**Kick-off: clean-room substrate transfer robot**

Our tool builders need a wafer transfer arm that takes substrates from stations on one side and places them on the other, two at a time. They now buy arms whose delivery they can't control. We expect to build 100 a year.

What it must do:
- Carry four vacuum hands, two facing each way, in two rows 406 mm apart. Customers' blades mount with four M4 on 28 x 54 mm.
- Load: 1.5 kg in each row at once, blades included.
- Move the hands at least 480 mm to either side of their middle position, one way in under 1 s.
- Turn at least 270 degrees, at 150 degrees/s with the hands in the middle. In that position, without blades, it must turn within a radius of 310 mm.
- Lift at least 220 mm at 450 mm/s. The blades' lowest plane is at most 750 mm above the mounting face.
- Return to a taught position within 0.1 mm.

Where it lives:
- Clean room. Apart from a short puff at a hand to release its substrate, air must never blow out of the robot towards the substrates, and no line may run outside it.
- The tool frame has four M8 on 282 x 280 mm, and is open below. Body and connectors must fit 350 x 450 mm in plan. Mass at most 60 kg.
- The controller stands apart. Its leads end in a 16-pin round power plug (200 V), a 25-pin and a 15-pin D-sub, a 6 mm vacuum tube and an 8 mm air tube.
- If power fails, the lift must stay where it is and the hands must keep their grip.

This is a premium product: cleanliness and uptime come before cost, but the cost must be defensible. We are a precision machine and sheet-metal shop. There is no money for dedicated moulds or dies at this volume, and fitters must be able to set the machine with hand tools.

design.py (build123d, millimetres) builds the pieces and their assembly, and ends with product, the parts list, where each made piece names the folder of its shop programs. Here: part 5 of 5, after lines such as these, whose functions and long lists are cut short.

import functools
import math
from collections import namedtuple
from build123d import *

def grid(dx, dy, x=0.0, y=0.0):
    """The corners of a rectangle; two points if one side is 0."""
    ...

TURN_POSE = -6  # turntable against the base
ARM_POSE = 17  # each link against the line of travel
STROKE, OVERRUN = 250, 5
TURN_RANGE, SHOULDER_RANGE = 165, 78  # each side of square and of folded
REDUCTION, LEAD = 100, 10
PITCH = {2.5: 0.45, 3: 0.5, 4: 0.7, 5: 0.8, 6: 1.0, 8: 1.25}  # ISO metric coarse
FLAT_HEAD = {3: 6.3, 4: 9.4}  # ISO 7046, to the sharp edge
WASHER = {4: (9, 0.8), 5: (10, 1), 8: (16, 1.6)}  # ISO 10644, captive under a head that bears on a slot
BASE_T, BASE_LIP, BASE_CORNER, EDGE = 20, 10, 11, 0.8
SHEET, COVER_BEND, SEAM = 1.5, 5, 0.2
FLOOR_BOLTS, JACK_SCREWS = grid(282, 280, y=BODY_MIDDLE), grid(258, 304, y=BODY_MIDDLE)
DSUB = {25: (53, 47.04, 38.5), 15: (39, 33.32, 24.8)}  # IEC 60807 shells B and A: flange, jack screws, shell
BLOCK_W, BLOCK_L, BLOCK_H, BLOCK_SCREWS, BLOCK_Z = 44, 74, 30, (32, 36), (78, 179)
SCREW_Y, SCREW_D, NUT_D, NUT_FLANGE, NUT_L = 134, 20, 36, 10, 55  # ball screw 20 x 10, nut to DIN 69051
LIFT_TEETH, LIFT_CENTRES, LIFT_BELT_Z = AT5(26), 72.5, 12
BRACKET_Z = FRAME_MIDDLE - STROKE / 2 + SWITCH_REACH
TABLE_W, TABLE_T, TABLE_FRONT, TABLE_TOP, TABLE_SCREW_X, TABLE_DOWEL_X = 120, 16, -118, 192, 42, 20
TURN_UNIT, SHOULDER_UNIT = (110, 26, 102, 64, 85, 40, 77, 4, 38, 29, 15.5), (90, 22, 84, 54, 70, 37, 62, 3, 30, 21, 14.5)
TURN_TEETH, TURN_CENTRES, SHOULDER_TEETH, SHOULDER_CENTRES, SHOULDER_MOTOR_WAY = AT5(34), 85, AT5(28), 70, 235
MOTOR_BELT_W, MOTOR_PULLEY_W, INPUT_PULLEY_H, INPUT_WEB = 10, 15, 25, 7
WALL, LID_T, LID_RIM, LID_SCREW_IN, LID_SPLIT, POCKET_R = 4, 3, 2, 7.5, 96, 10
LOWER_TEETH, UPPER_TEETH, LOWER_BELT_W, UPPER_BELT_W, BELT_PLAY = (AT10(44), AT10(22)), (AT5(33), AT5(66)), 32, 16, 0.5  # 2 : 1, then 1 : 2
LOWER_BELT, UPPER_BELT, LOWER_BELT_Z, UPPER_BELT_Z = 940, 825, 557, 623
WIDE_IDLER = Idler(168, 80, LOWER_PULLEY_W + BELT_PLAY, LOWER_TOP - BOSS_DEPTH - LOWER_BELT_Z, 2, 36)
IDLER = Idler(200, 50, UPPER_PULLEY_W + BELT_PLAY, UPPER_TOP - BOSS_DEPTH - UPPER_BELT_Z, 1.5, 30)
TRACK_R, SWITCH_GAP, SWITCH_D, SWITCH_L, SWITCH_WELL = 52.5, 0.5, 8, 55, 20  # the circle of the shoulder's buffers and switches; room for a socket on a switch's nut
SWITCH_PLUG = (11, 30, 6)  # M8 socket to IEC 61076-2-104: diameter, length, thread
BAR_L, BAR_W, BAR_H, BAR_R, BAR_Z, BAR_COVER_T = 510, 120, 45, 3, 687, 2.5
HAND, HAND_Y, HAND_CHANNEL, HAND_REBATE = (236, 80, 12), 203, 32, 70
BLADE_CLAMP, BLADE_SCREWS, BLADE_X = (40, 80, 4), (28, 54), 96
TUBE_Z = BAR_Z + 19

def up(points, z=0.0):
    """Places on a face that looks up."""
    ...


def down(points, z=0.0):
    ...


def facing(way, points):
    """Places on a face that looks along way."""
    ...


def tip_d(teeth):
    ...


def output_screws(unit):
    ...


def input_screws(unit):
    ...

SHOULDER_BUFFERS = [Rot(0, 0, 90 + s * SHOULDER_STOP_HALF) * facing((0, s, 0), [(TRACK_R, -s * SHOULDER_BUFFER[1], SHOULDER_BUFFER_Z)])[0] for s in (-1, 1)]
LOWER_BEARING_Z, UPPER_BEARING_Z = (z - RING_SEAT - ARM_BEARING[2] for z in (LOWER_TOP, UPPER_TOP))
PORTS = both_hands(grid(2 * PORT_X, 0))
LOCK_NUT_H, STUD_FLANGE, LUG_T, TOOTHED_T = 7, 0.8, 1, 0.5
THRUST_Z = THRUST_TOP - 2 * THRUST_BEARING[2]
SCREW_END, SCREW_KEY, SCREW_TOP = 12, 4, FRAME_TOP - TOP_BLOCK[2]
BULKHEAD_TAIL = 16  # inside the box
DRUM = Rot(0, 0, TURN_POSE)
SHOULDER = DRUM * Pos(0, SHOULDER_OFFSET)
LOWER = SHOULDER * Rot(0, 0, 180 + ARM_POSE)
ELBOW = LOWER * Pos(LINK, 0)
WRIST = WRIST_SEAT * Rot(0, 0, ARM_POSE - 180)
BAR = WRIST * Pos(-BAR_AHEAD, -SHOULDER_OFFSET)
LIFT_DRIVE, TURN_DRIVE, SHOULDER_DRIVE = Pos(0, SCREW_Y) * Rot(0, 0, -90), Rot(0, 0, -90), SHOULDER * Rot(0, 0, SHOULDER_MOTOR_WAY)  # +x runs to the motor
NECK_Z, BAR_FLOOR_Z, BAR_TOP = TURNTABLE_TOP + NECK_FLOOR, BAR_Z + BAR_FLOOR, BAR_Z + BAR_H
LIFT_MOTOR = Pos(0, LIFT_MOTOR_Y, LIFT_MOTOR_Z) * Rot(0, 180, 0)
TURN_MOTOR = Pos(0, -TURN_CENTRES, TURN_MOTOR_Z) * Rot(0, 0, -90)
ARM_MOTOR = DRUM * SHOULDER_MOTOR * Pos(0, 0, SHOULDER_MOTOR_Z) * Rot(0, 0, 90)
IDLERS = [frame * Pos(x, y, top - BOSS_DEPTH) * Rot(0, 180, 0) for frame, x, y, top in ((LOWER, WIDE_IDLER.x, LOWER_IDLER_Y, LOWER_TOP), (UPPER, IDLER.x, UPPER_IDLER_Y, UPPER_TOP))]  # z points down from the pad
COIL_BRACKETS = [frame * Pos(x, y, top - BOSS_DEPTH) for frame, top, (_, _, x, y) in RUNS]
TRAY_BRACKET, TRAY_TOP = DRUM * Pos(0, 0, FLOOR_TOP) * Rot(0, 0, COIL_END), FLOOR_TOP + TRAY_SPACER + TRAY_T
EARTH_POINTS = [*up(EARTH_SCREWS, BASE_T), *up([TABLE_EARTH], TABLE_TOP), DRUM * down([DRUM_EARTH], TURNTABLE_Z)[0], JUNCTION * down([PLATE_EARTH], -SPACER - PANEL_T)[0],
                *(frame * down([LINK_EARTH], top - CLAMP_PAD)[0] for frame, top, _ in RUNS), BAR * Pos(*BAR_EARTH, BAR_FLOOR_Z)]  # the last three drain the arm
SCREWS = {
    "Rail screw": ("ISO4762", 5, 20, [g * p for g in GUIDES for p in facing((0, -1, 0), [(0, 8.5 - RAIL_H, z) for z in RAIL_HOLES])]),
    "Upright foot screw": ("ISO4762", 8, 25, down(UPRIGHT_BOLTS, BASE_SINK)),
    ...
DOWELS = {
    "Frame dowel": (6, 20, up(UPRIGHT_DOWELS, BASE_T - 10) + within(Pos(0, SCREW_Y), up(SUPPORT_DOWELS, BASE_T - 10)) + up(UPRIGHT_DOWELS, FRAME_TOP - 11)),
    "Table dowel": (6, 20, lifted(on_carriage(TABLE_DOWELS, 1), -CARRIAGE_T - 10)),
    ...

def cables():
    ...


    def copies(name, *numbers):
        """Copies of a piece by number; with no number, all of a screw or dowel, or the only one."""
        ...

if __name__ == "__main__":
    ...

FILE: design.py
    def some(*names):
        """Copies from names such as "Gusset 1-2", "Idler pin 2" or "Table"."""
        out = []
        for name in names:
            piece, _, span = name.rpartition(" ")
            out += copies(piece, *range(int(span.split("-")[0]), int(span.split("-")[-1]) + 1)) if span[0].isdigit() else copies(name)
        return out

    def put(way, travel, *names):
        return [{"put": some(*names), "from": list(way), "travel": travel}]

    def drive(*names, travel=0):
        """Screws and dowels go in along their own axes."""
        steps = {}
        for copy in some(*names):
            name, _, k = copy.rpartition("-")
            *_, length, places = {**SCREWS, **DOWELS}[name]
            steps.setdefault((tuple(round(v, 4) + 0.0 for v in Plane(places[int(k) - 1]).z_dir), length), []).append(copy)
        return [{"put": group, "from": list(way), "travel": travel or length + 2} for (way, length), group in steps.items()]

    def group(name, first, *steps):
        """What is built aside, starting from its first piece."""
        return [{"group": name, "steps": [{"put": some(*first)}, *(s for more in steps for s in more)]}]

    def bring(name, way, travel):
        return [{"put": ["@" + name], "from": list(way), "travel": travel}]

    def lay(belt):
        return [{"put": some(belt), "in_place": "wound"}]  # an endless belt is slipped slack over its pulleys and then tensioned

    def at(frame, x=0, y=0, z=0):
        return list((frame * Pos(x, y, z)).position)

    def made(name, material, finish, folder=None):
        return {name: {"folder": folder or name.lower().replace(" ", "_"), "material": material, "finish": finish}}

    def thread(male, m, place, z0, z1, pitch=None):
        return {"male": male, "d": m, "pitch": pitch or PITCH[m], "from": at(place, z=z0), "to": at(place, z=z1)}

    def tapped(places, m, depth):
        return [thread(False, m, place, 0, -depth) for place in places]

    def bought(name, what, finish, grams=None, material=None, threads=None):
        return {name: {k: v for k, v in dict(bought=what, finish=finish, grams=grams, material=material, threads=threads).items() if v}}

    def pulley(name, teeth, bore, grams, flanges="flanged"):
        hole = facing((0, 1, 0), [(0, tip_d(teeth) / 2 - 2, 0)])
        return bought(name, f"timing pulley AT5, zero-backlash grooves, {teeth.count} teeth, {flanges}, bore {bore} with keyway", "aluminium", grams, AL, tapped(hole, 4, tip_d(teeth) / 2 - 2 - bore / 2))

    def belt(name, length, width, pitch=5, grams=0.0024):
        return bought(name, f"timing belt AT{pitch}-{length} x {width}, polyurethane with high-flex steel cords", "#c9b98a plastic", round(length * width * grams), "TPU")

    def servo(axis, what, grams):
        return {**bought(f"{axis} stator", what, "black paint", 0.75 * grams), **bought(f"{axis} rotor", what, "steel", 0.25 * grams)}

    def reducer(axis, unit, size, grams):
        what = f"strain wave reducer, hollow-shaft unit size {size}, {REDUCTION}:1, with crossed-roller output bearing"
        return {**bought(f"{axis} reducer case", what, "blackened steel", 0.45 * grams),
                **bought(f"{axis} reducer output", what, "steel", 0.38 * grams, threads=tapped(up(output_screws(unit), unit[5]), unit[7], unit[7] + 3)),
                **bought(f"{axis} wave generator", what, "steel", 0.17 * grams, threads=tapped(down(input_screws(unit), -unit[10]), 3, 6))}

    def bearing(name, what, grams=0):
        return {**bought(f"{name} inner", what, "steel", 0.4 * grams), **bought(f"{name} outer", what, "steel", 0.6 * grams)}

    def hinge(name, on, moves, frame, z, **more):
        return {"name": name, "type": "hinge", "on": on, "moves": moves, "at": at(frame, z=z), "axis": [0, 0, 1], **more}

    AL, SS, SHEET_SS, POM = "aluminium 6061-T6", "stainless steel 303", "stainless steel 304", "acetal (POM)"
    ANODISED, ORIGIN = "anodised aluminium", Location()
    Z_UP, Z_DOWN, FRONT, BACK, LEFT, RIGHT = (0, 0, 1), (0, 0, -1), (0, -1, 0), (0, 1, 0), (-1, 0, 0), (1, 0, 0)
    BAR_X, DRUM_Y, FOLDED = Plane(BAR).x_dir, Plane(DRUM).y_dir, 90 - ARM_POSE
    SWING = [FOLDED - SHOULDER_RANGE, FOLDED + SHOULDER_RANGE]

    pieces = {}
    for name in ("Base plate", "Upright", "Plain upright", "Side post", "Top plate", "Loop post", "Ring half", "Screw support", "Bearing cap", "Bearing block", "Motor plate", "Carriage plate", "Nut bracket", "Table", "Gusset",
                 "Turn bridge", "Shoulder bridge", "Drum floor", "Drum", "Turntable", "Blanking cover", "Lower link", "Upper link", "Shoulder cover", "Elbow cover",
                 "Belt lid", "Shoulder lid", "Lower lid", "Elbow lid", "Upper lid", "Shoulder collar", "Elbow collar", "Shoulder stop", "Shoulder hub", "Wide idler roller", "Idler roller",
                 "Crossbar beam", "Crossbar cover", "Hand plate"):
        pieces |= made(name, AL, ANODISED)
    for name in ("Turn input pulley", "Shoulder input pulley", "Shoulder pulley", "Elbow pulley", "Fixed pulley", "Wrist pulley", "Shoulder belt ring", "Elbow belt ring", "Elbow flange", "Wrist flange",
                 "Lower belt guard", "Upper belt guard"):
        pieces |= made(name, AL, ANODISED)
    for name in ("Turn stop", "Shoulder dog", "Elbow hub", "Elbow spindle", "Wrist spindle", "Wrist ring", "Wide idler pin", "Idler pin", "Turn sleeve", "Shoulder sleeve"):
        pieces |= made(name, SS, "stainless steel")
    for name in ("Front cover", "Rear cover", "Front top", "Rear top", "Connector box", "Loop bracket", "Drum bracket", "Tray bracket", "Coil bracket", "Switch bracket", "Blade clamp"):
        pieces |= made(name, SHEET_SS, "stainless steel")
    for name in ("Cable clamp", "Drum clamp", "Coil clamp", "Arm clamp", "Coil tray", "Elbow sleeve", "Wrist sleeve"):
        pieces |= made(name, POM, "white plastic")
    pieces |= made("Board plate", "aluminium 5052-H32", "aluminium") | made("Window", "PC", "#4a1420 plastic")
    pieces["Base plate"]["threads"] = tapped(up(JACK_SCREWS, BASE_T), 6, BASE_T)
    pieces |= made("Junction board", "FR4", "green plastic") | made("Terminal board", "FR4", "green plastic")
    for name, (standard, m, length, _) in SCREWS.items():
        what, shank = f"{standard} M{m}x{length}", None
        if standard == "ISO7046":
            what, shank = what + " countersunk screw, cross recess", [thread(True, m, ORIGIN, -(FLAT_HEAD[m] - m) / 2, -length)]
        elif standard == "ISO10644":
            what, shank = what + " socket cap screw with captive washer", [thread(True, m, ORIGIN, 0, WASHER[m][1] - length)]
        pieces |= bought(name, what, "stainless steel", threads=shank)
    for name, (d, length, _) in DOWELS.items():
        pieces |= bought(name, f"ISO2338 {d}x{length}", "steel")
    for name, what in (("Levelling nut", "ISO4032 M6"), ("Connector nut", "ISO4032 M3"), ("Vacuum switch nut", "ISO4032 M3"),
                       ("Vacuum port nut", "ISO4035 M10x1"), ("Air port nut", "ISO4035 M14x1"), ("Clamp nut", "ISO4032 M3"), ("Earth nut", "ISO4032 M4")):
        pieces |= bought(name, what, "stainless steel")
    for more in (
        servo("Lift", "AC servo motor 400 W 200 V, 1.27 N m, 3000 rpm, with 24 V brake and 17-bit absolute encoder", 1700),
        servo("Turn", "AC servo motor 400 W 200 V, 1.27 N m, 3000 rpm, with 17-bit absolute encoder", 1200),
        servo("Shoulder", "AC servo motor 200 W 200 V, 0.64 N m, 3000 rpm, with 17-bit absolute encoder", 850),
        reducer("Turn", TURN_UNIT, 25, 1440), reducer("Shoulder", SHOULDER_UNIT, 20, 980),
        bearing("Thrust bearing", "angular contact ball bearing 7002, 15 x 32 x 9, matched pair", 30), bearing("Top bearing", "BEARING 6900"), bearing("Idler bearing", "thin-section ball bearing 6804, 20 x 32 x 7, sealed", 18),
        bearing("Arm bearing", "crossed roller bearing RB5013, 50 x 80 x 13, sealed", 270),
        bought("Ball screw", "ball screw 20 x 10, ends machined", "steel", 1080, threads=[thread(True, 15, ORIGIN, THRUST_Z + 1, LIFT_BELT_Z + MOTOR_PULLEY_W / 2, 1)]),
        bought("Ball nut", "ball screw 20 x 10, ends machined", "steel", 380),
        bought("Lock nut", "self-locking bearing nut M15x1, 25 x 7", "blackened steel", 13, threads=[thread(False, 15, ORIGIN, 0, LOCK_NUT_H, 1)]),
        *(bought(name, "serrated flange nut DIN 6923 M3", "stainless steel", threads=[thread(False, 3, ORIGIN, 0, 3.7)]) for name in ("Turn switch nut", "Box nut")),
        bought("Rail", "linear guide size 20, rail 460 with two ball blocks", "steel", 1060),
        bought("Rail block", "linear guide size 20, rail 460 with two ball blocks", "steel", 250, threads=tapped(facing((0, -1, 0), [(x, -BLOCK_H, z) for x, z in grid(*BLOCK_SCREWS)]), 5, 6)),
        pulley("Screw pulley", LIFT_TEETH, SCREW_END, 40, "no flanges"), pulley("Lift motor pulley", LIFT_TEETH, 14, 38), pulley("Turn motor pulley", TURN_TEETH, 14, 72), pulley("Shoulder motor pulley", SHOULDER_TEETH, 14, 48),
        belt("Lift belt", 275, MOTOR_BELT_W), belt("Turn belt", 340, MOTOR_BELT_W), belt("Shoulder belt", 280, MOTOR_BELT_W), belt("Lower belt", LOWER_BELT, LOWER_BELT_W, 10, 0.0057), belt("Upper belt", UPPER_BELT, UPPER_BELT_W),
        bought("Lift buffer", "urethane buffer 20 x 15 with M6 stud", "#b8862d plastic", 12, threads=[thread(True, 6, ORIGIN, 0, -10)]),
        bought("Turn pad", "urethane buffer 15 x 4 with M4 stud", "#b8862d plastic", 3, threads=[thread(True, 4, ORIGIN, 0, -5)]),
        bought("Limit switch", "inductive proximity switch, flat, 24 V, 4 mm, normally closed", "#d8b020 plastic", 8, "PBT-GF30"),
        bought("Shoulder buffer", "urethane buffer 15 x 12 with M4 stud", "#b8862d plastic", 4, threads=[thread(True, 4, ORIGIN, 0, -6)]),
        *(bought(name, f"inductive proximity switch M8x1 with M8 connector, 24 V, 2 mm, normally {state}", "stainless steel", 12, threads=[thread(True, SWITCH_D, ORIGIN, 0, -SWITCH_L, 1)])
          for name, state in (("Home switch", "open"), ("Shoulder limit switch", "closed"))),
        bought("Switch plug", "moulded M8 screw plug, keyed, 3 pins, 24 V 3 A", "black plastic", 5, threads=[thread(False, SWITCH_D, ORIGIN, SWITCH_PLUG[2], 0, 1)]),
        bought("Bundle clip", "cushioned P-clip DIN 3016, 20 x 12", "stainless steel", 10),
        bought("Fan", "fan 92 x 92 x 38, 24 V 9.6 W, 50 l/s in free air, 180 Pa shut off", "black plastic", 200, "PBT-GF30"),
        bought("Fan guard", "wire finger guard for a 92 mm fan", "steel", 20),
        *(bought(name, f"weld stud ISO 13918 PT M{m}x8", "stainless steel", material=SHEET_SS, threads=[thread(True, m, ORIGIN, STUD_FLANGE, 8)]) for name, m in (("Box stud", 3), ("Earth stud", 4))),
        bought("Earth washer", "toothed lock washer DIN 6797 A4.3", "stainless steel"),
        bought("Earth lug", "ring terminal M4, tinned copper", "steel", material="copper"),
        bought("Power connector", "round flange connector, 16 pins, 250 V 13 A", "black plastic", 30, "PA6-GF30 V0"),
        *(bought(name, f"D-sub connector, {pins} pins, 5 A", "steel", pins / 2, threads=tapped(up(grid(DSUB[pins][1], 0), -SHEET), 3, 4)) for name, pins in (("Signal connector", 25), ("Encoder connector", 15))),
        bought("Jack post", "D-sub jack post M3", "steel", 1, threads=[thread(True, 3, ORIGIN, 0, -SHEET - 4)]),
        bought("Vacuum port", "push-in bulkhead union, 6 mm tube, M10x1", "stainless steel", 12, threads=[thread(True, 10, ORIGIN, 0, -BULKHEAD_TAIL, 1)]),
        bought("Air port", "push-in bulkhead reducer, 8 to 4 mm tube, M14x1", "stainless steel", 26, threads=[thread(True, 14, ORIGIN, 0, -BULKHEAD_TAIL, 1)]),
        bought("Spacer", "nylon spacer 3.2 x 6 x 8", "white plastic", material="PA6"), bought("Plate spacer", "aluminium spacer 4.3 x 8 x 15", "aluminium", material=AL),
        bought("Earth spacer", "tinned brass spacer 3.2 x 6 x 8", "steel", material="brass C360"),
        bought("Tray spacer", "aluminium spacer 3.2 x 8 x 10", "aluminium", material=AL), bought("Clip spacer", "aluminium spacer 4.3 x 8 x 35", "aluminium", material=AL),
        bought("Air coupling", "push-in straight union, 4 mm tube", "white plastic", 3, "PBT-GF30"), bought("Vacuum coupling", "push-in straight union, 6 mm tube", "white plastic", 4, "PBT-GF30"),
        bought("Arm plug", "in-line round plug and socket, keyed, 14 pins and screen, 24 V 2 A", "steel", 9),
        bought("O-ring", "ORING 7x1.5", "black rubber", material="rubber FKM"),
        bought("Elbow fitting", "push-in swivel elbow, M5, 4 mm tube", "stainless steel", 4, threads=[thread(True, 5, ORIGIN, 0, -4)]),
        bought("Valve manifold", "valve manifold, two stations, each with a vacuum and a release solenoid valve (grip, puff, shut), 24 V 0.5 W a coil", "light grey plastic", 90),
        bought("Vacuum switch", "digital vacuum switch with display, 0 to -101 kPa, 24 V", "dark grey plastic", 25, "PBT-GF30"),
        bought("Vacuum filter", "in-line vacuum filter, 5 micron, 4 mm tube, with foot", "white plastic", 7, "PC"), bought("Air filter", "in-line clean air filter, 0.01 micron, 4 mm tube, with foot", "white plastic", 7, "PC"),
        bought("Vacuum tee", "push-in tee, 6 mm tube, with foot", "white plastic", 5, "PBT-GF30"), bought("Air tee", "push-in tee, 4 mm tube, with foot", "white plastic", 4, "PBT-GF30"),
    ):
        pieces |= more

    def idler(k, name):
        """Slides a roller with its bearings on its eccentric pin."""
        a, b = 2 * k - 1, 2 * k
        roller = group(f"roller {k}", [f"{name} roller"], put(Z_UP, 10, f"Idler bearing inner {a}", f"Idler bearing outer {a}"), put(Z_DOWN, 10, f"Idler bearing inner {b}", f"Idler bearing outer {b}"))
        return roller + group(f"idler {k}", [f"{name} pin"], bring(f"roller {k}", Z_DOWN, 40))

    def couplings(k):
        return put(Z_DOWN, 65, f"Air coupling {k}", f"Arm plug {k}", f"Vacuum coupling {k}") + put(Z_DOWN, 65, f"Arm clamp {k}") + drive(f"Arm clamp screw {2 * k - 1}-{2 * k}")

    def coil_anchor(k):
        """Clamps a link's lines to their bracket, on the bench."""
        ahead = Plane(COIL_BRACKETS[k - 1]).x_dir
        return group(f"coil bracket {k}", [f"Coil bracket {k}"], put(-ahead, 15, f"Coil clamp {k}"), drive(f"Coil clamp screw {2 * k - 1}-{2 * k}"), put(ahead, 10, f"Clamp nut {2 * k + 5}-{2 * k + 6}"))

    def lines(k):
        return bonded(9 + k, Z_DOWN, f"Drain screw {k}") + couplings(k) + bring(f"coil bracket {k}", Z_DOWN, 65) + drive(f"Coil bracket screw {2 * k - 1}-{2 * k}")

    def bonded(span, way, screw=None):
        """Screws down earth lugs on their toothed washers."""
        return put(way, 10, f"Earth washer {span}") + put(way, 10, f"Earth lug {span}") + drive(screw or f"Earth screw {span}")

    def earthed(k, *path):
        """Welds on an earth stud, and fits its lug."""
        return [{"put": some(name), "path": list(path)} for name in (f"Earth stud {k}", f"Earth washer {k + len(EARTH_POINTS)}", f"Earth lug {k + len(EARTH_POINTS)}", f"Earth nut {k}")]

    def guide(k, upright, span):
        """Builds a rail on its upright with these screws, and slides the blocks on."""
        switches = put(RIGHT, 15, "Limit switch 1-2") + drive("Lift switch screw") if k == 2 else []
        return group(f"guide {k}", [upright], put(FRONT, 30, f"Rail {k}"), drive(f"Rail screw {span}"), put(Z_UP, 460, f"Rail block {2 * k - 1}"), put(Z_UP, 360, f"Rail block {2 * k}"), switches)

    order = [
        {"put": some("Base plate")}, *drive("Frame dowel 1-6"), *put(Z_UP, 20, "Lift buffer 1-2"), *put(Z_UP, 20, "Fan guard"), *put(Z_UP, 30, "Fan"), *drive("Fan screw"), *bonded("1-6", Z_UP),
        *guide(1, "Upright", "1-8"), *guide(2, "Plain upright", "13-16"), *bring("guide 1", Z_UP, 30), *bring("guide 2", Z_UP, 30), *drive("Upright foot screw"), *put(Z_UP, 20, "Side post 1-2"), *drive("Post foot screw 1-4"),
        # lift drive
        *group("ball screw", ["Ball screw", "Ball nut"], put(Z_UP, 400, "Nut bracket"), drive("Nut screw", "Lift dog"), put(Z_UP, 10, "Top bearing inner", "Top bearing outer"), put(Z_DOWN, 60, "Bearing cap"),
               put(Z_DOWN, 50, "Thrust bearing inner 2", "Thrust bearing outer 2"), put(Z_DOWN, 40, "Thrust bearing inner 1", "Thrust bearing outer 1"), put(Z_DOWN, 30, "Lock nut"),
               put(Z_DOWN, 50, "Screw support"), drive("Cap screw"), put(Z_DOWN, 20, "Screw pulley"), drive("Set screw 1")),
        *bring("ball screw", Z_UP, 30), *drive("Support screw"),
        *group("lift motor", ["Motor plate"], put(Z_UP, 40, "Lift stator", "Lift rotor"), drive("Motor screw 1-4"), put(Z_DOWN, 20, "Lift motor pulley"), drive("Set screw 2")),
        *bring("lift motor", Z_UP, 30), *lay("Lift belt"), *drive("Motor plate screw"), *put(Z_DOWN, 10, "Belt lid"), *drive("Belt lid screw"),
        # carriage and turn drive
        *group("turn motor", ["Turn bridge"], put(Z_DOWN, 40, "Turn stator", "Turn rotor"), drive("Motor screw 5-8"), put(Z_UP, 30, "Turn motor pulley"), drive("Set screw 3", travel=30)),
        *group("carriage", ["Table"], put(Z_DOWN, 20, "Gusset 1-2"), drive("Gusset screw 1-4", "Table dowel"), put(BACK, 20, "Carriage plate"), drive("Table screw", "Gusset screw 5-8"),
               put(Z_UP, 30, "Turn reducer case", "Turn reducer output", "Turn wave generator"), drive("Turn reducer screw"), put(Z_DOWN, 20, "Turn input pulley"), drive("Input pulley screw 1-6"),
               bring("turn motor", Z_DOWN, 30), lay("Turn belt"), drive("Turn bridge screw"), put(Z_UP, 20, "Limit switch 3-4"), drive("Turn switch screw"), put(Z_DOWN, 10, "Turn switch nut 1-2"),
               put(Z_UP, 20, "Turn stop"), drive("Turn stop screw"), put(LEFT, 10, "Turn pad 1"), put(RIGHT, 10, "Turn pad 2"), bonded(7, Z_UP),
               put(Z_DOWN, 30, "Clip spacer"), put(Z_DOWN, 30, "Bundle clip"), drive("Clip screw")),
        *bring("carriage", Z_UP, 480), *drive("Block screw"),
        # The second rail's lower screws are only snug so far. The carriage is run from end to end, and each screw of that rail is tightened as the blocks clear it.
        *drive("Rail screw 9-12"), *drive("Nut bracket screw"),
        *group("loop bracket", ["Loop bracket"], put(FRONT, 20, "Cable clamp 2"), drive("Clamp screw 3-4"), put(BACK, 10, "Clamp nut 1-2")), *bring("loop bracket", FRONT, 200), *drive("Loop bracket screw"),
        # The coil is laid and clamped on the open tray, and tried through the whole turn, before the drum goes over it.
        *group("drum floor", ["Drum floor"], drive("Turn dog"), put(Z_UP, 20, "Tray bracket"), drive("Tray bracket screw")), *bring("drum floor", Z_UP, 280), *drive("Drum floor screw"),
        *put(Z_UP, 100, "Turn sleeve"), *drive("Sleeve screw 1-3"), *put(Z_UP, 20, "Tray spacer 1-3"), *put(Z_UP, 60, "Coil tray"), *drive("Tray screw"),
        *put(Z_UP, 60, "Drum clamp 1"), *drive("Drum clamp screw 1-2"), *put(Plane(TRAY_BRACKET).x_dir, 10, "Clamp nut 3-4"),
        *group("top plate", ["Top plate"], put(Z_DOWN, 20, "Lift buffer 3-4", "Bearing block"), drive("Post head screw 5-6")),
        *drive("Frame dowel 7-10"), *bring("top plate", Z_UP, 30), *drive("Upright head screw", "Post head screw 1-4"),
        # turntable and shoulder drive
        *group("shoulder motor", ["Shoulder bridge"], put(Z_DOWN, 30, "Shoulder stator", "Shoulder rotor"), drive("Shoulder motor screw"), put(Z_UP, 25, "Shoulder motor pulley"), drive("Set screw 4", travel=30)),
        *group("shoulder stop", ["Shoulder stop"], drive("Stop dowel"), *(put(Plane(SHOULDER * place).z_dir, 10, f"Shoulder buffer {k + 1}") for k, place in enumerate(SHOULDER_BUFFERS))),
        *group("drum bracket", ["Drum bracket"], put(-DRUM_Y, 20, "Drum clamp 2"), drive("Drum clamp screw 3-4"), put(DRUM_Y, 10, "Clamp nut 5-6")),
        *group("turntable", ["Turntable"], drive("Neck dowel"), put(Z_UP, 20, "Shoulder pulley"), drive("Neck screw"), put(Z_UP, 55, "Shoulder belt ring"),
               put(Z_UP, 50, "Shoulder reducer case", "Shoulder reducer output", "Shoulder wave generator"), drive("Shoulder reducer screw"), bring("shoulder stop", Z_UP, 55), drive("Shoulder stop screw"),
               put(Z_DOWN, 60, "Home switch", "Shoulder limit switch 1-2"),
               put(Z_DOWN, 30, "Shoulder input pulley"), drive("Input pulley screw 7-12"), bring("shoulder motor", Z_DOWN, 30), lay("Shoulder belt"), drive("Shoulder bridge screw"),
               bonded(8, Z_DOWN), bring("drum bracket", Z_DOWN, 20), drive("Drum bracket screw"), put(Z_DOWN, 15, "Switch plug 1-3"),
               put(Z_DOWN, 140, "Drum"), drive("Drum screw 7-12"), put(Z_UP, 10, "Blanking cover"), drive("Blanking screw")),
        *bring("turntable", Z_UP, 280), *drive("Drum screw 1-6"),
        *group("loop post", ["Loop post"], put(BACK, 20, "Cable clamp 1"), drive("Clamp screw 1-2"), put(FRONT, 10, "Plate spacer 1-2"), put(FRONT, 10, "Board plate"), drive("Board plate screw"),
               bonded(9, BACK), put(FRONT, 10, "Earth spacer 1-4"), put(FRONT, 10, "Junction board"), drive("Junction screw")),
        *bring("loop post", FRONT, 70), *drive("Post foot screw 5-6"),
        # covers
        *group("box", ["Connector box"], put(BACK, 10, "Box stud 1-4"), earthed(1, [0, 0, 30], [0, 50, 0]), earthed(2, [0, 0, 30], [0, 50, 0]),
               [{"put": some("Signal connector", "Encoder connector"), "path": [[0, 15, 0], [0, 0, 20], [0, 50, 0]]}], put(FRONT, 10, "Jack post 1-4"),
               put(FRONT, 20, "Power connector"), drive("Connector screw"), put(BACK, 10, "Connector nut 1-4"),
               put(FRONT, 20, "Air port"), put(BACK, 20, "Air port nut"), put(FRONT, 20, "Vacuum port"), put(BACK, 20, "Vacuum port nut")),
        *group("front cover", ["Front cover"], put(Z_UP, 10, "Front top"), earthed(3, [15, 0, 0], [0, 70, 0]), bring("box", FRONT, 20), put(BACK, 10, "Box nut 1-4")),
        *group("rear cover", ["Rear cover"], put(Z_UP, 10, "Rear top"), earthed(4, [-15, 0, 0], [0, -50, 0])),
        *bring("front cover", FRONT, 170), *bring("rear cover", BACK, 180), *drive("Side screw", "Panel screw"), *put(RIGHT, 150, "Ring half 1"), *put(LEFT, 150, "Ring half 2"), *drive("Ring screw 1", "Ring screw 3", "Top screw"),
        {"put": some("Ring screw 2", "Ring screw 4"), "path": [[0, 0, 14.5], [0, 50, 0]]},  # these two are tightened with the turntable swung aside
        *put(Z_UP, 10, "Levelling nut 1-4"), *drive("Levelling screw"),
        # Lower link. It is lowered without its elbow pulley, so that the belt lies wide open on the collar. The belt is set on the fixed pulley's flange and meshed,
        # the elbow pulley is pushed up into its loop with the idler backed off, and it is tensioned; guard, coil and outer lid follow.
        *idler(1, "Wide idler"), *coil_anchor(1), *group("shoulder dog", ["Shoulder dog"], drive("Dog dowel")), *group("shoulder hub", ["Shoulder hub"], bring("shoulder dog", Z_DOWN, 20), drive("Shoulder dog screw")),
        *group("elbow spindle", ["Elbow spindle"], drive("Spindle dowel 1", "Stem dowel")), *group("shoulder lid", ["Shoulder lid"], put(Z_UP, 10, "Shoulder collar"), drive("Collar screw 1-3")),
        *group("fixed pulley", ["Fixed pulley"], put(Z_UP, 40, "Elbow belt ring")), *group("elbow pulley", ["Elbow pulley"], put(Z_DOWN, 10, "Elbow flange")),
        *group("lower link", ["Lower link"], put(Z_UP, 25, "Arm bearing inner 1", "Arm bearing outer 1"), bring("elbow spindle", Z_UP, 40), bring("fixed pulley", Z_UP, 60), drive("Bearing ring screw 1-8"),
               bring("shoulder hub", Z_UP, 45), drive("Shoulder hub screw"), lines(1),
               bring("idler 1", Z_DOWN, 65), drive("Wide idler screw"), lay("Lower belt"), bring("shoulder lid", Z_DOWN, 20), drive("Lid screw 1-4")),
        *bring("lower link", Z_UP, 60), *drive("Shoulder output screw"), *bring("elbow pulley", Z_DOWN, 60), *drive("Elbow pulley screw"), *put(Z_DOWN, 20, "Lower belt guard"), *drive("Guard screw 1-3"),
        {"put": some("Lower lid"), "path": [[0, 0, -LID_T - SEAM], list(Plane(LOWER).x_dir * 60), [0, 0, -5]]}, *drive("Lid screw 5-10"),
        *put(Z_UP, 110, "Shoulder sleeve"), *drive("Sleeve screw 4-6"), *put(Z_UP, 10, "Shoulder cover"), *drive("Cover screw 1-4"),
        # Upper link, likewise. Its hub is the one that was reamed with the elbow spindle, and screws draw it onto the dowels, so that the bearing takes no blow.
        # The belt doesn't pass between the wrist's flange and the link's bosses: it goes in before the wrist pulley, and comes out after it.
        *idler(2, "Idler"), *coil_anchor(2), *group("wrist spindle", ["Wrist spindle"], drive("Spindle dowel 2")), *group("elbow lid", ["Elbow lid"], put(Z_UP, 10, "Elbow collar"), drive("Collar screw 4-6")),
        *group("wrist pulley", ["Wrist pulley"], put(Z_DOWN, 10, "Wrist flange")),
        *group("upper link", ["Upper link"], put(Z_UP, 25, "Arm bearing inner 2", "Arm bearing outer 2"), put(Z_UP, 15, "Wrist ring"), drive("Bearing ring screw 9-16"),
               put(Z_UP, 35, "Elbow hub"), drive("Elbow hub screw"), lines(2),
               bring("idler 2", Z_DOWN, 60), drive("Idler screw"), lay("Upper belt"), bring("elbow lid", Z_DOWN, 20), drive("Lid screw 11-14")),
        *bring("upper link", Z_UP, 50), *drive("Stem screw"), *bring("wrist spindle", Z_UP, 40), *bring("wrist pulley", Z_DOWN, 50), *drive("Wrist pulley screw"),
        *put(Z_DOWN, 12, "Upper belt guard"), *drive("Guard screw 4-6"), *put(Z_DOWN, 10, "Upper lid"), *drive("Lid screw 15-20"),
        *put(Z_UP, 100, "Elbow sleeve"), *put(Z_UP, 10, "Elbow cover"), *drive("Cover screw 5-8"),
        # crossbar
        *(step for k in (1, 2) for step in (
            *group(f"hand plate {k}", [f"Hand plate {k}"], put(Z_DOWN, 10, f"Blade clamp {2 * k - 1}-{2 * k}"), drive(f"Blade screw {8 * k - 7}-{8 * k}", f"Hand dowel {2 * k - 1}-{2 * k}"), put(Z_UP, 5, f"O-ring {2 * k - 1}-{2 * k}")),
            *group(f"switches {k}", [f"Switch bracket {k}"], put(BAR_X * (3 - 2 * k), 20, f"Vacuum switch {2 * k - 1}"), put(BAR_X * (2 * k - 3), 20, f"Vacuum switch {2 * k}"),
                   drive(f"Vacuum switch screw {2 * k - 1}-{2 * k}"), put(BAR_X, 10, f"Vacuum switch nut {2 * k - 1}-{2 * k}")))),
        *group("crossbar", ["Crossbar beam"], bring("hand plate 1", Z_DOWN, 15), bring("hand plate 2", Z_DOWN, 15), drive("Beam screw 7-14"), put(Z_UP, 45, "Elbow fitting 1-4"),
               put(Z_UP, 40, "Valve manifold 1-2"), drive("Manifold screw"), bring("switches 1", Z_UP, 40), bring("switches 2", Z_UP, 40), put(Z_UP, 40, "Vacuum filter 1-4", "Air filter 1-2"), drive("Fitting screw 1-10"),
               put(Z_UP, 40, "Spacer 1-4"), put(Z_UP, 35, "Terminal board"), drive("Terminal screw"), bonded(12, Z_UP, "Drain screw 3")),
        *bring("crossbar", Z_UP, 20), *drive("Beam screw 1-6"), *put(Z_UP, 110, "Wrist sleeve"), *put(Z_UP, 40, "Vacuum tee", "Air tee"), *drive("Fitting screw 11-12"),
        *put(Z_UP, 40, "Coil clamp 3"), *drive("Coil clamp screw 5-6"),  # drawn up with the arm folded, so that the lines twist alike both ways
        *put(Z_UP, 10, "Crossbar cover"), *drive("Cover screw 9-18"), *put(Z_UP, 10, "Window 1-2"), *drive("Window screw"),
    ]

    def joined(how, name, *hosts):
        return [[f"{name}-{k + 1}", host + "-1" * (not host[-1].isdigit()), how] for k, host in enumerate(hosts)]

    pressed = functools.partial(joined, "press")

    product = {
        "name": "Clean-room substrate transfer robot",
        "yearly": 100,
        "pieces": pieces,
        "bodies": {
            "base": some("Base plate"),
            "ball screw": some("Ball screw", "Thrust bearing inner 1-2", "Top bearing inner", "Lock nut", "Screw pulley", "Set screw 1"),
            "lift rotor": some("Lift rotor", "Lift motor pulley", "Set screw 2"),
            "carriage": some("Carriage plate", "Rail block 1-4", "Block screw", "Nut bracket", "Ball nut", "Nut screw", "Nut bracket screw", "Lift dog", "Table", "Table screw", "Table dowel", "Gusset 1-2",
                             "Gusset screw", "Loop bracket", "Loop bracket screw", "Cable clamp 2", "Clamp screw 3-4", "Clamp nut 1-2", "Turn stop", "Turn stop screw", "Turn pad 1-2", "Limit switch 3-4",
                             "Turn switch screw", "Turn switch nut 1-2", "Turn bridge", "Turn bridge screw", "Turn stator", "Motor screw 5-8", "Turn belt", "Turn reducer case", "Turn reducer screw",
                             "Earth washer 7", "Earth lug 7", "Earth screw 7", "Bundle clip", "Clip spacer", "Clip screw"),
            "turn rotor": some("Turn rotor", "Turn motor pulley", "Set screw 3"),
            "turn input": some("Turn wave generator", "Turn input pulley", "Input pulley screw 1-6"),
            "drum": some("Drum floor", "Turn reducer output", "Drum floor screw", "Turn dog", "Turn sleeve", "Drum", "Drum screw", "Turntable", "Blanking cover", "Blanking screw", "Shoulder pulley", "Neck screw",
                         "Shoulder reducer case", "Shoulder reducer screw", "Shoulder stop", "Shoulder stop screw", "Shoulder bridge", "Shoulder bridge screw", "Shoulder stator", "Shoulder motor screw", "Shoulder belt",
                         "Stop dowel", "Shoulder buffer 1-2", "Home switch", "Shoulder limit switch 1-2", "Drum bracket", "Drum bracket screw", "Drum clamp 1-2", "Drum clamp screw", "Clamp nut 3-6",
                         "Earth washer 8", "Earth lug 8", "Earth screw 8", "Sleeve screw 1-3", "Coil tray", "Tray spacer 1-3", "Tray screw", "Tray bracket", "Tray bracket screw", "Switch plug 1-3",
                         "Neck dowel", "Shoulder belt ring"),
            "shoulder rotor": some("Shoulder rotor", "Shoulder motor pulley", "Set screw 4"),
            "shoulder input": some("Shoulder wave generator", "Shoulder input pulley", "Input pulley screw 7-12"),
            "lower link": some("Lower link", "Shoulder lid", "Lower lid", "Lid screw 1-10", "Shoulder hub", "Shoulder reducer output", "Shoulder output screw", "Shoulder hub screw", "Shoulder dog", "Shoulder dog screw", "Shoulder sleeve",
                               "Dog dowel", "Shoulder cover", "Cover screw 1-4", "Lower belt", "Wide idler pin", "Idler bearing inner 1-2", "Wide idler screw", "Arm clamp 1", "Arm clamp screw 1-2",
                               "Air coupling 1", "Arm plug 1", "Vacuum coupling 1", "Shoulder collar", "Collar screw 1-3", "Arm bearing outer 1", "Fixed pulley", "Bearing ring screw 1-8", "Elbow belt ring", "Sleeve screw 4-6",
                               "Coil bracket 1", "Coil bracket screw 1-2", "Coil clamp 1", "Coil clamp screw 1-2", "Clamp nut 7-8", "Lower belt guard", "Guard screw 1-3", "Earth washer 10", "Earth lug 10", "Drain screw 1"),
            "lower idler": some("Wide idler roller", "Idler bearing outer 1-2"),

            "upper link": some("Upper link", "Elbow lid", "Upper lid", "Lid screw 11-20", "Elbow hub", "Elbow hub screw", "Stem screw", "Elbow spindle", "Arm bearing inner 1", "Elbow pulley", "Elbow pulley screw", "Spindle dowel 1",
                               "Stem dowel", "Elbow sleeve", "Elbow cover", "Cover screw 5-8", "Upper belt", "Idler pin", "Idler bearing inner 3-4", "Idler screw", "Arm clamp 2", "Arm clamp screw 3-4",
                               "Air coupling 2", "Arm plug 2", "Vacuum coupling 2", "Elbow collar", "Collar screw 4-6", "Arm bearing outer 2", "Wrist ring", "Bearing ring screw 9-16", "Elbow flange",
                               "Coil bracket 2", "Coil bracket screw 3-4", "Coil clamp 2", "Coil clamp screw 3-4", "Clamp nut 9-10", "Upper belt guard", "Guard screw 4-6", "Earth washer 11", "Earth lug 11", "Drain screw 2"),
            "upper idler": some("Idler roller", "Idler bearing outer 3-4"),
            "crossbar": some("Crossbar beam", "Wrist spindle", "Wrist sleeve", "Arm bearing inner 2", "Wrist pulley", "Wrist pulley screw", "Spindle dowel 2", "Beam screw", "Crossbar cover", "Cover screw 9-18", "Window 1-2",
                             "Window screw", "Hand plate 1-2", "Hand dowel", "Blade clamp 1-4", "Blade screw", "O-ring 1-4", "Elbow fitting 1-4", "Valve manifold 1-2", "Manifold screw", "Switch bracket 1-2",
                             "Vacuum switch 1-4", "Vacuum switch screw", "Vacuum switch nut 1-4", "Vacuum filter 1-4", "Vacuum tee", "Air tee", "Fitting screw", "Terminal board", "Spacer 1-4", "Terminal screw",
                             "Earth washer 12", "Earth lug 12", "Drain screw 3", "Air filter 1-2", "Coil clamp 3", "Coil clamp screw 5-6", "Wrist flange"),
        },
        "joins": [
            ["Front top-1", "Front cover-1", "weld"], ["Rear top-1", "Rear cover-1", "weld"],  # TIG corner seams, dressed
            *joined("weld", "Box stud", *["Connector box"] * 4), *joined("weld", "Earth stud", "Connector box", "Connector box", "Front cover", "Rear cover"),
            *joined("snap", "Elbow sleeve", "Elbow hub"), *joined("snap", "Wrist sleeve", "Wrist spindle"),
            # The locating dowels are m6 in H7, a light drive fit, and a blind hole or their weight keeps them in
            *pressed("Frame dowel", *["Base plate"] * 6, *["Plain upright"] * 2, *["Upright"] * 2), *pressed("Table dowel", "Table", "Table"), *pressed("Stem dowel", *["Elbow spindle"] * 3),
            *pressed("Spindle dowel", "Elbow spindle", "Wrist spindle"), *pressed("Hand dowel", "Hand plate-1", "Hand plate-1", "Hand plate-2", "Hand plate-2"),
            *pressed("Stop dowel", "Shoulder stop", "Shoulder stop"), *pressed("Dog dowel", "Shoulder dog"), *pressed("Neck dowel", "Turntable", "Turntable"),
            *pressed("Lift dog", "Nut bracket"), *pressed("Turn dog", "Drum floor"),
            *pressed("Shoulder belt ring", "Shoulder pulley"), *pressed("Elbow belt ring", "Fixed pulley"), *pressed("Elbow flange", "Elbow pulley"), *pressed("Wrist flange", "Wrist pulley"),
            *pressed("Top bearing inner", "Ball screw"), *pressed("Idler bearing outer", "Wide idler roller", "Wide idler roller", "Idler roller", "Idler roller"),
        ],
        "joints": [
            {"name": "lift", "type": "slide", "on": "base", "moves": "carriage", "at": [0, SCREW_Y, BRACKET_Z], "axis": [0, 0, 1], "range": [-OVERRUN, STROKE + OVERRUN]},  # buffer to buffer
            hinge("turn", "carriage", "drum", DRUM, TABLE_TOP + 14, range=[-TURN_RANGE - TURN_POSE, TURN_RANGE - TURN_POSE]),
            hinge("shoulder", "drum", "lower link", SHOULDER, NECK_Z + 14, range=SWING),
            hinge("elbow", "lower link", "upper link", ELBOW, LOWER_BEARING_Z + 6, range=[-2 * SWING[1], -2 * SWING[0]]),
            hinge("wrist", "upper link", "crossbar", WRIST, UPPER_BEARING_Z + 6, range=SWING),
            hinge("ball screw", "base", "ball screw", LIFT_DRIVE, THRUST_Z + 9), hinge("lift rotor", "base", "lift rotor", LIFT_MOTOR, 0),
            hinge("turn input", "carriage", "turn input", TURN_DRIVE, TABLE_TOP), hinge("turn rotor", "carriage", "turn rotor", TURN_MOTOR, 0),
            hinge("shoulder input", "drum", "shoulder input", SHOULDER_DRIVE, NECK_Z), hinge("shoulder rotor", "drum", "shoulder rotor", ARM_MOTOR, 0),
            hinge("lower idler", "lower link", "lower idler", IDLERS[0], WIDE_IDLER.drop), hinge("upper idler", "upper link", "upper idler", IDLERS[1], IDLER.drop),
        ],
        "stops": [{"joint": "lift", "at": -OVERRUN, "between": ["Carriage plate-1", "Lift buffer-1"]}, {"joint": "lift", "at": STROKE + OVERRUN, "between": ["Carriage plate-1", "Lift buffer-3"]}],
        "couples": [
            {"follows": "ball screw", "drive": "lift", "ratio": -360 / LEAD, "between": ["Ball screw-1", "Ball nut-1"], "unit": True},
            {"follows": "lift rotor", "drive": "ball screw", "between": ["Lift motor pulley-1", "Screw pulley-1"], "belt": "Lift belt-1"},
            {"follows": "turn input", "drive": "turn", "ratio": -REDUCTION, "between": ["Turn wave generator-1", "Turn reducer output-1"], "unit": True},
            {"follows": "turn rotor", "drive": "turn input", "between": ["Turn motor pulley-1", "Turn input pulley-1"], "belt": "Turn belt-1"},
            {"follows": "shoulder input", "drive": "shoulder", "ratio": -REDUCTION, "between": ["Shoulder wave generator-1", "Shoulder reducer output-1"], "unit": True},
            {"follows": "shoulder rotor", "drive": "shoulder input", "between": ["Shoulder motor pulley-1", "Shoulder input pulley-1"], "belt": "Shoulder belt-1"},
            # Each of these two belts runs from a pulley that stands still on the body before, so its joint turns the other way.
            {"follows": "elbow", "drive": "shoulder", "ratio": -LOWER_TEETH[0].count / LOWER_TEETH[1].count, "between": ["Elbow pulley-1", "Shoulder pulley-1"], "belt": "Lower belt-1"},
            {"follows": "wrist", "drive": "elbow", "ratio": -UPPER_TEETH[0].count / UPPER_TEETH[1].count, "between": ["Wrist pulley-1", "Fixed pulley-1"], "belt": "Upper belt-1"},
            {"follows": "lower idler", "drive": "elbow", "between": ["Wide idler roller-1", "Elbow pulley-1"], "belt": "Lower belt-1", "crossed": True},  # the belt is open, and the roller runs on its back
            {"follows": "upper idler", "drive": "wrist", "between": ["Idler roller-1", "Wrist pulley-1"], "belt": "Upper belt-1", "crossed": True},  # on the belt's back too
        ],
        # At the joints, with 90% for the ball screw. The sealed strain-wave units drag 0.49 and 0.32 N m unloaded, and pass 70% of the rest: turn (1.27 - 0.49) x 70 = 55, shoulder (0.64 - 0.32) x 70 = 22.
        # The drivers hold the peaks to what reducers and belts bear, and the turn to 90 degrees a second while the arm is out, from which it brakes before its pads.
        "drives": [
            {"joint": "lift", "by": ["Lift stator-1", "Lift rotor-1"], "rated": 718, "peak": 2150, "speed": 500, "brake": True},
            {"joint": "turn", "by": ["Turn stator-1", "Turn rotor-1"], "rated": 45, "peak": 134, "speed": 180},
            {"joint": "shoulder", "by": ["Shoulder stator-1", "Shoulder rotor-1"], "rated": 22, "peak": 67, "speed": 180},
        ],
        "tools": [{"on": f"Hand plate-{k + 1}", "at": at(BAR, -BLADE_X, y, BAR_Z - HAND[2]), "payload_kg": 1.5} for k, y in enumerate((-HAND_Y, HAND_Y))],
        # The controller stands in its own cabinet; its breaker, its three servo drivers with their overload trips, its brake output and its stop circuit reach the robot through the connector box.
        # 200 V three-phase from each driver, by the round 13 A connector and screened ETFE cables of 4 x 0.5 mm2 (1.3 over a core): lift 2.8 A (8.5 peak), turn 2.8 A (5.3), shoulder 1.6 A (3.2).
        # Earth from the round connector to each motor in its power cable, and by two studs in the box to the base plate; from there a wire runs to each cover, to the board plate, to the carriage's table and to the turntable.
        # The screens of the encoder cables and of the arm's cable each have a pin on the junction board, whose frame-ground net reaches the board plate by four brass spacers.
        # The arm carries 24 V only, in a high-flex cable rated for 5 diameters; its screen passes both plugs, and drains each link and the crossbar with its hands.
        # 24 V 0.3 A from the brake output, in the lift's power cable: off, as at a stop, the brake holds.
        # 5 V 0.5 A by the 15-pin D-sub and the junction board: three absolute encoders, each on a serial pair to its driver. A 3.6 V lithium cell on that board keeps their count for three years unplugged.
        # 24 V 1 A, by the 25-pin D-sub and the junction board's fuse: the fan (0.4 A), six limit switches to the drivers' overtravel inputs, and the shoulder's home switch.
        # On from there by the arm's cable to the terminal board: four vacuum switches to inputs, and eight valve coils from outputs, grip and puff for each hand. Without power a hand keeps its grip.
        # Vacuum (6 mm) and release air (4 mm) run from the bulkheads through all four hollow axes to the valves. Both tubes and the arm's cable part at a coupling in each link.
        # A filter in each hand's line keeps chips from its valves and its switch, and the release air is filtered before each manifold.
        "cables": cables(),
        # The cables are threaded, and their clamps drawn up, as each joint is built; the order leaves them out
        "order": order,
        "show": [
            {"move": {"lift": 20}, "seconds": 0.4}, {"move": {"shoulder": FOLDED}, "seconds": 1}, {"move": {"turn": 150, "lift": STROKE}, "seconds": 1.3},
            {"move": {"shoulder": 2 * FOLDED}, "seconds": 1}, {"move": {"lift": STROKE - 20}, "seconds": 0.4}, {"move": {"shoulder": FOLDED}, "seconds": 1},
            {"move": {"turn": 0, "lift": 0}, "seconds": 1.3}, {"move": {"shoulder": 0}, "seconds": 1},
        ],
        "tolerances": {"together": [["Elbow hub", "Elbow spindle"]]},  # screwed together for reaming, then numbered and kept as a pair
        "stands": False,
        "mounted": ["Base plate-1"],  # by four M8 screws of the machine's frame, over an opening for the exhaust and the belt lid
        "spec": {
            "grams": 48000,
            "volts": 200, "watts": 1000,
            # Each hand port draws vacuum, at -0.6 bar or lower, and gives a puff of air to let go; only the air is named
            "flows": [{"of": "air", "bar": 2, "bore": 2.5, "in": at(BAR, x, y - math.copysign(8, y), TUBE_Z), "out": at(BAR, x, y, BAR_Z - HAND[2] + BLADE_CLAMP[2] + 1)} for x, y in PORTS],
        },
    }
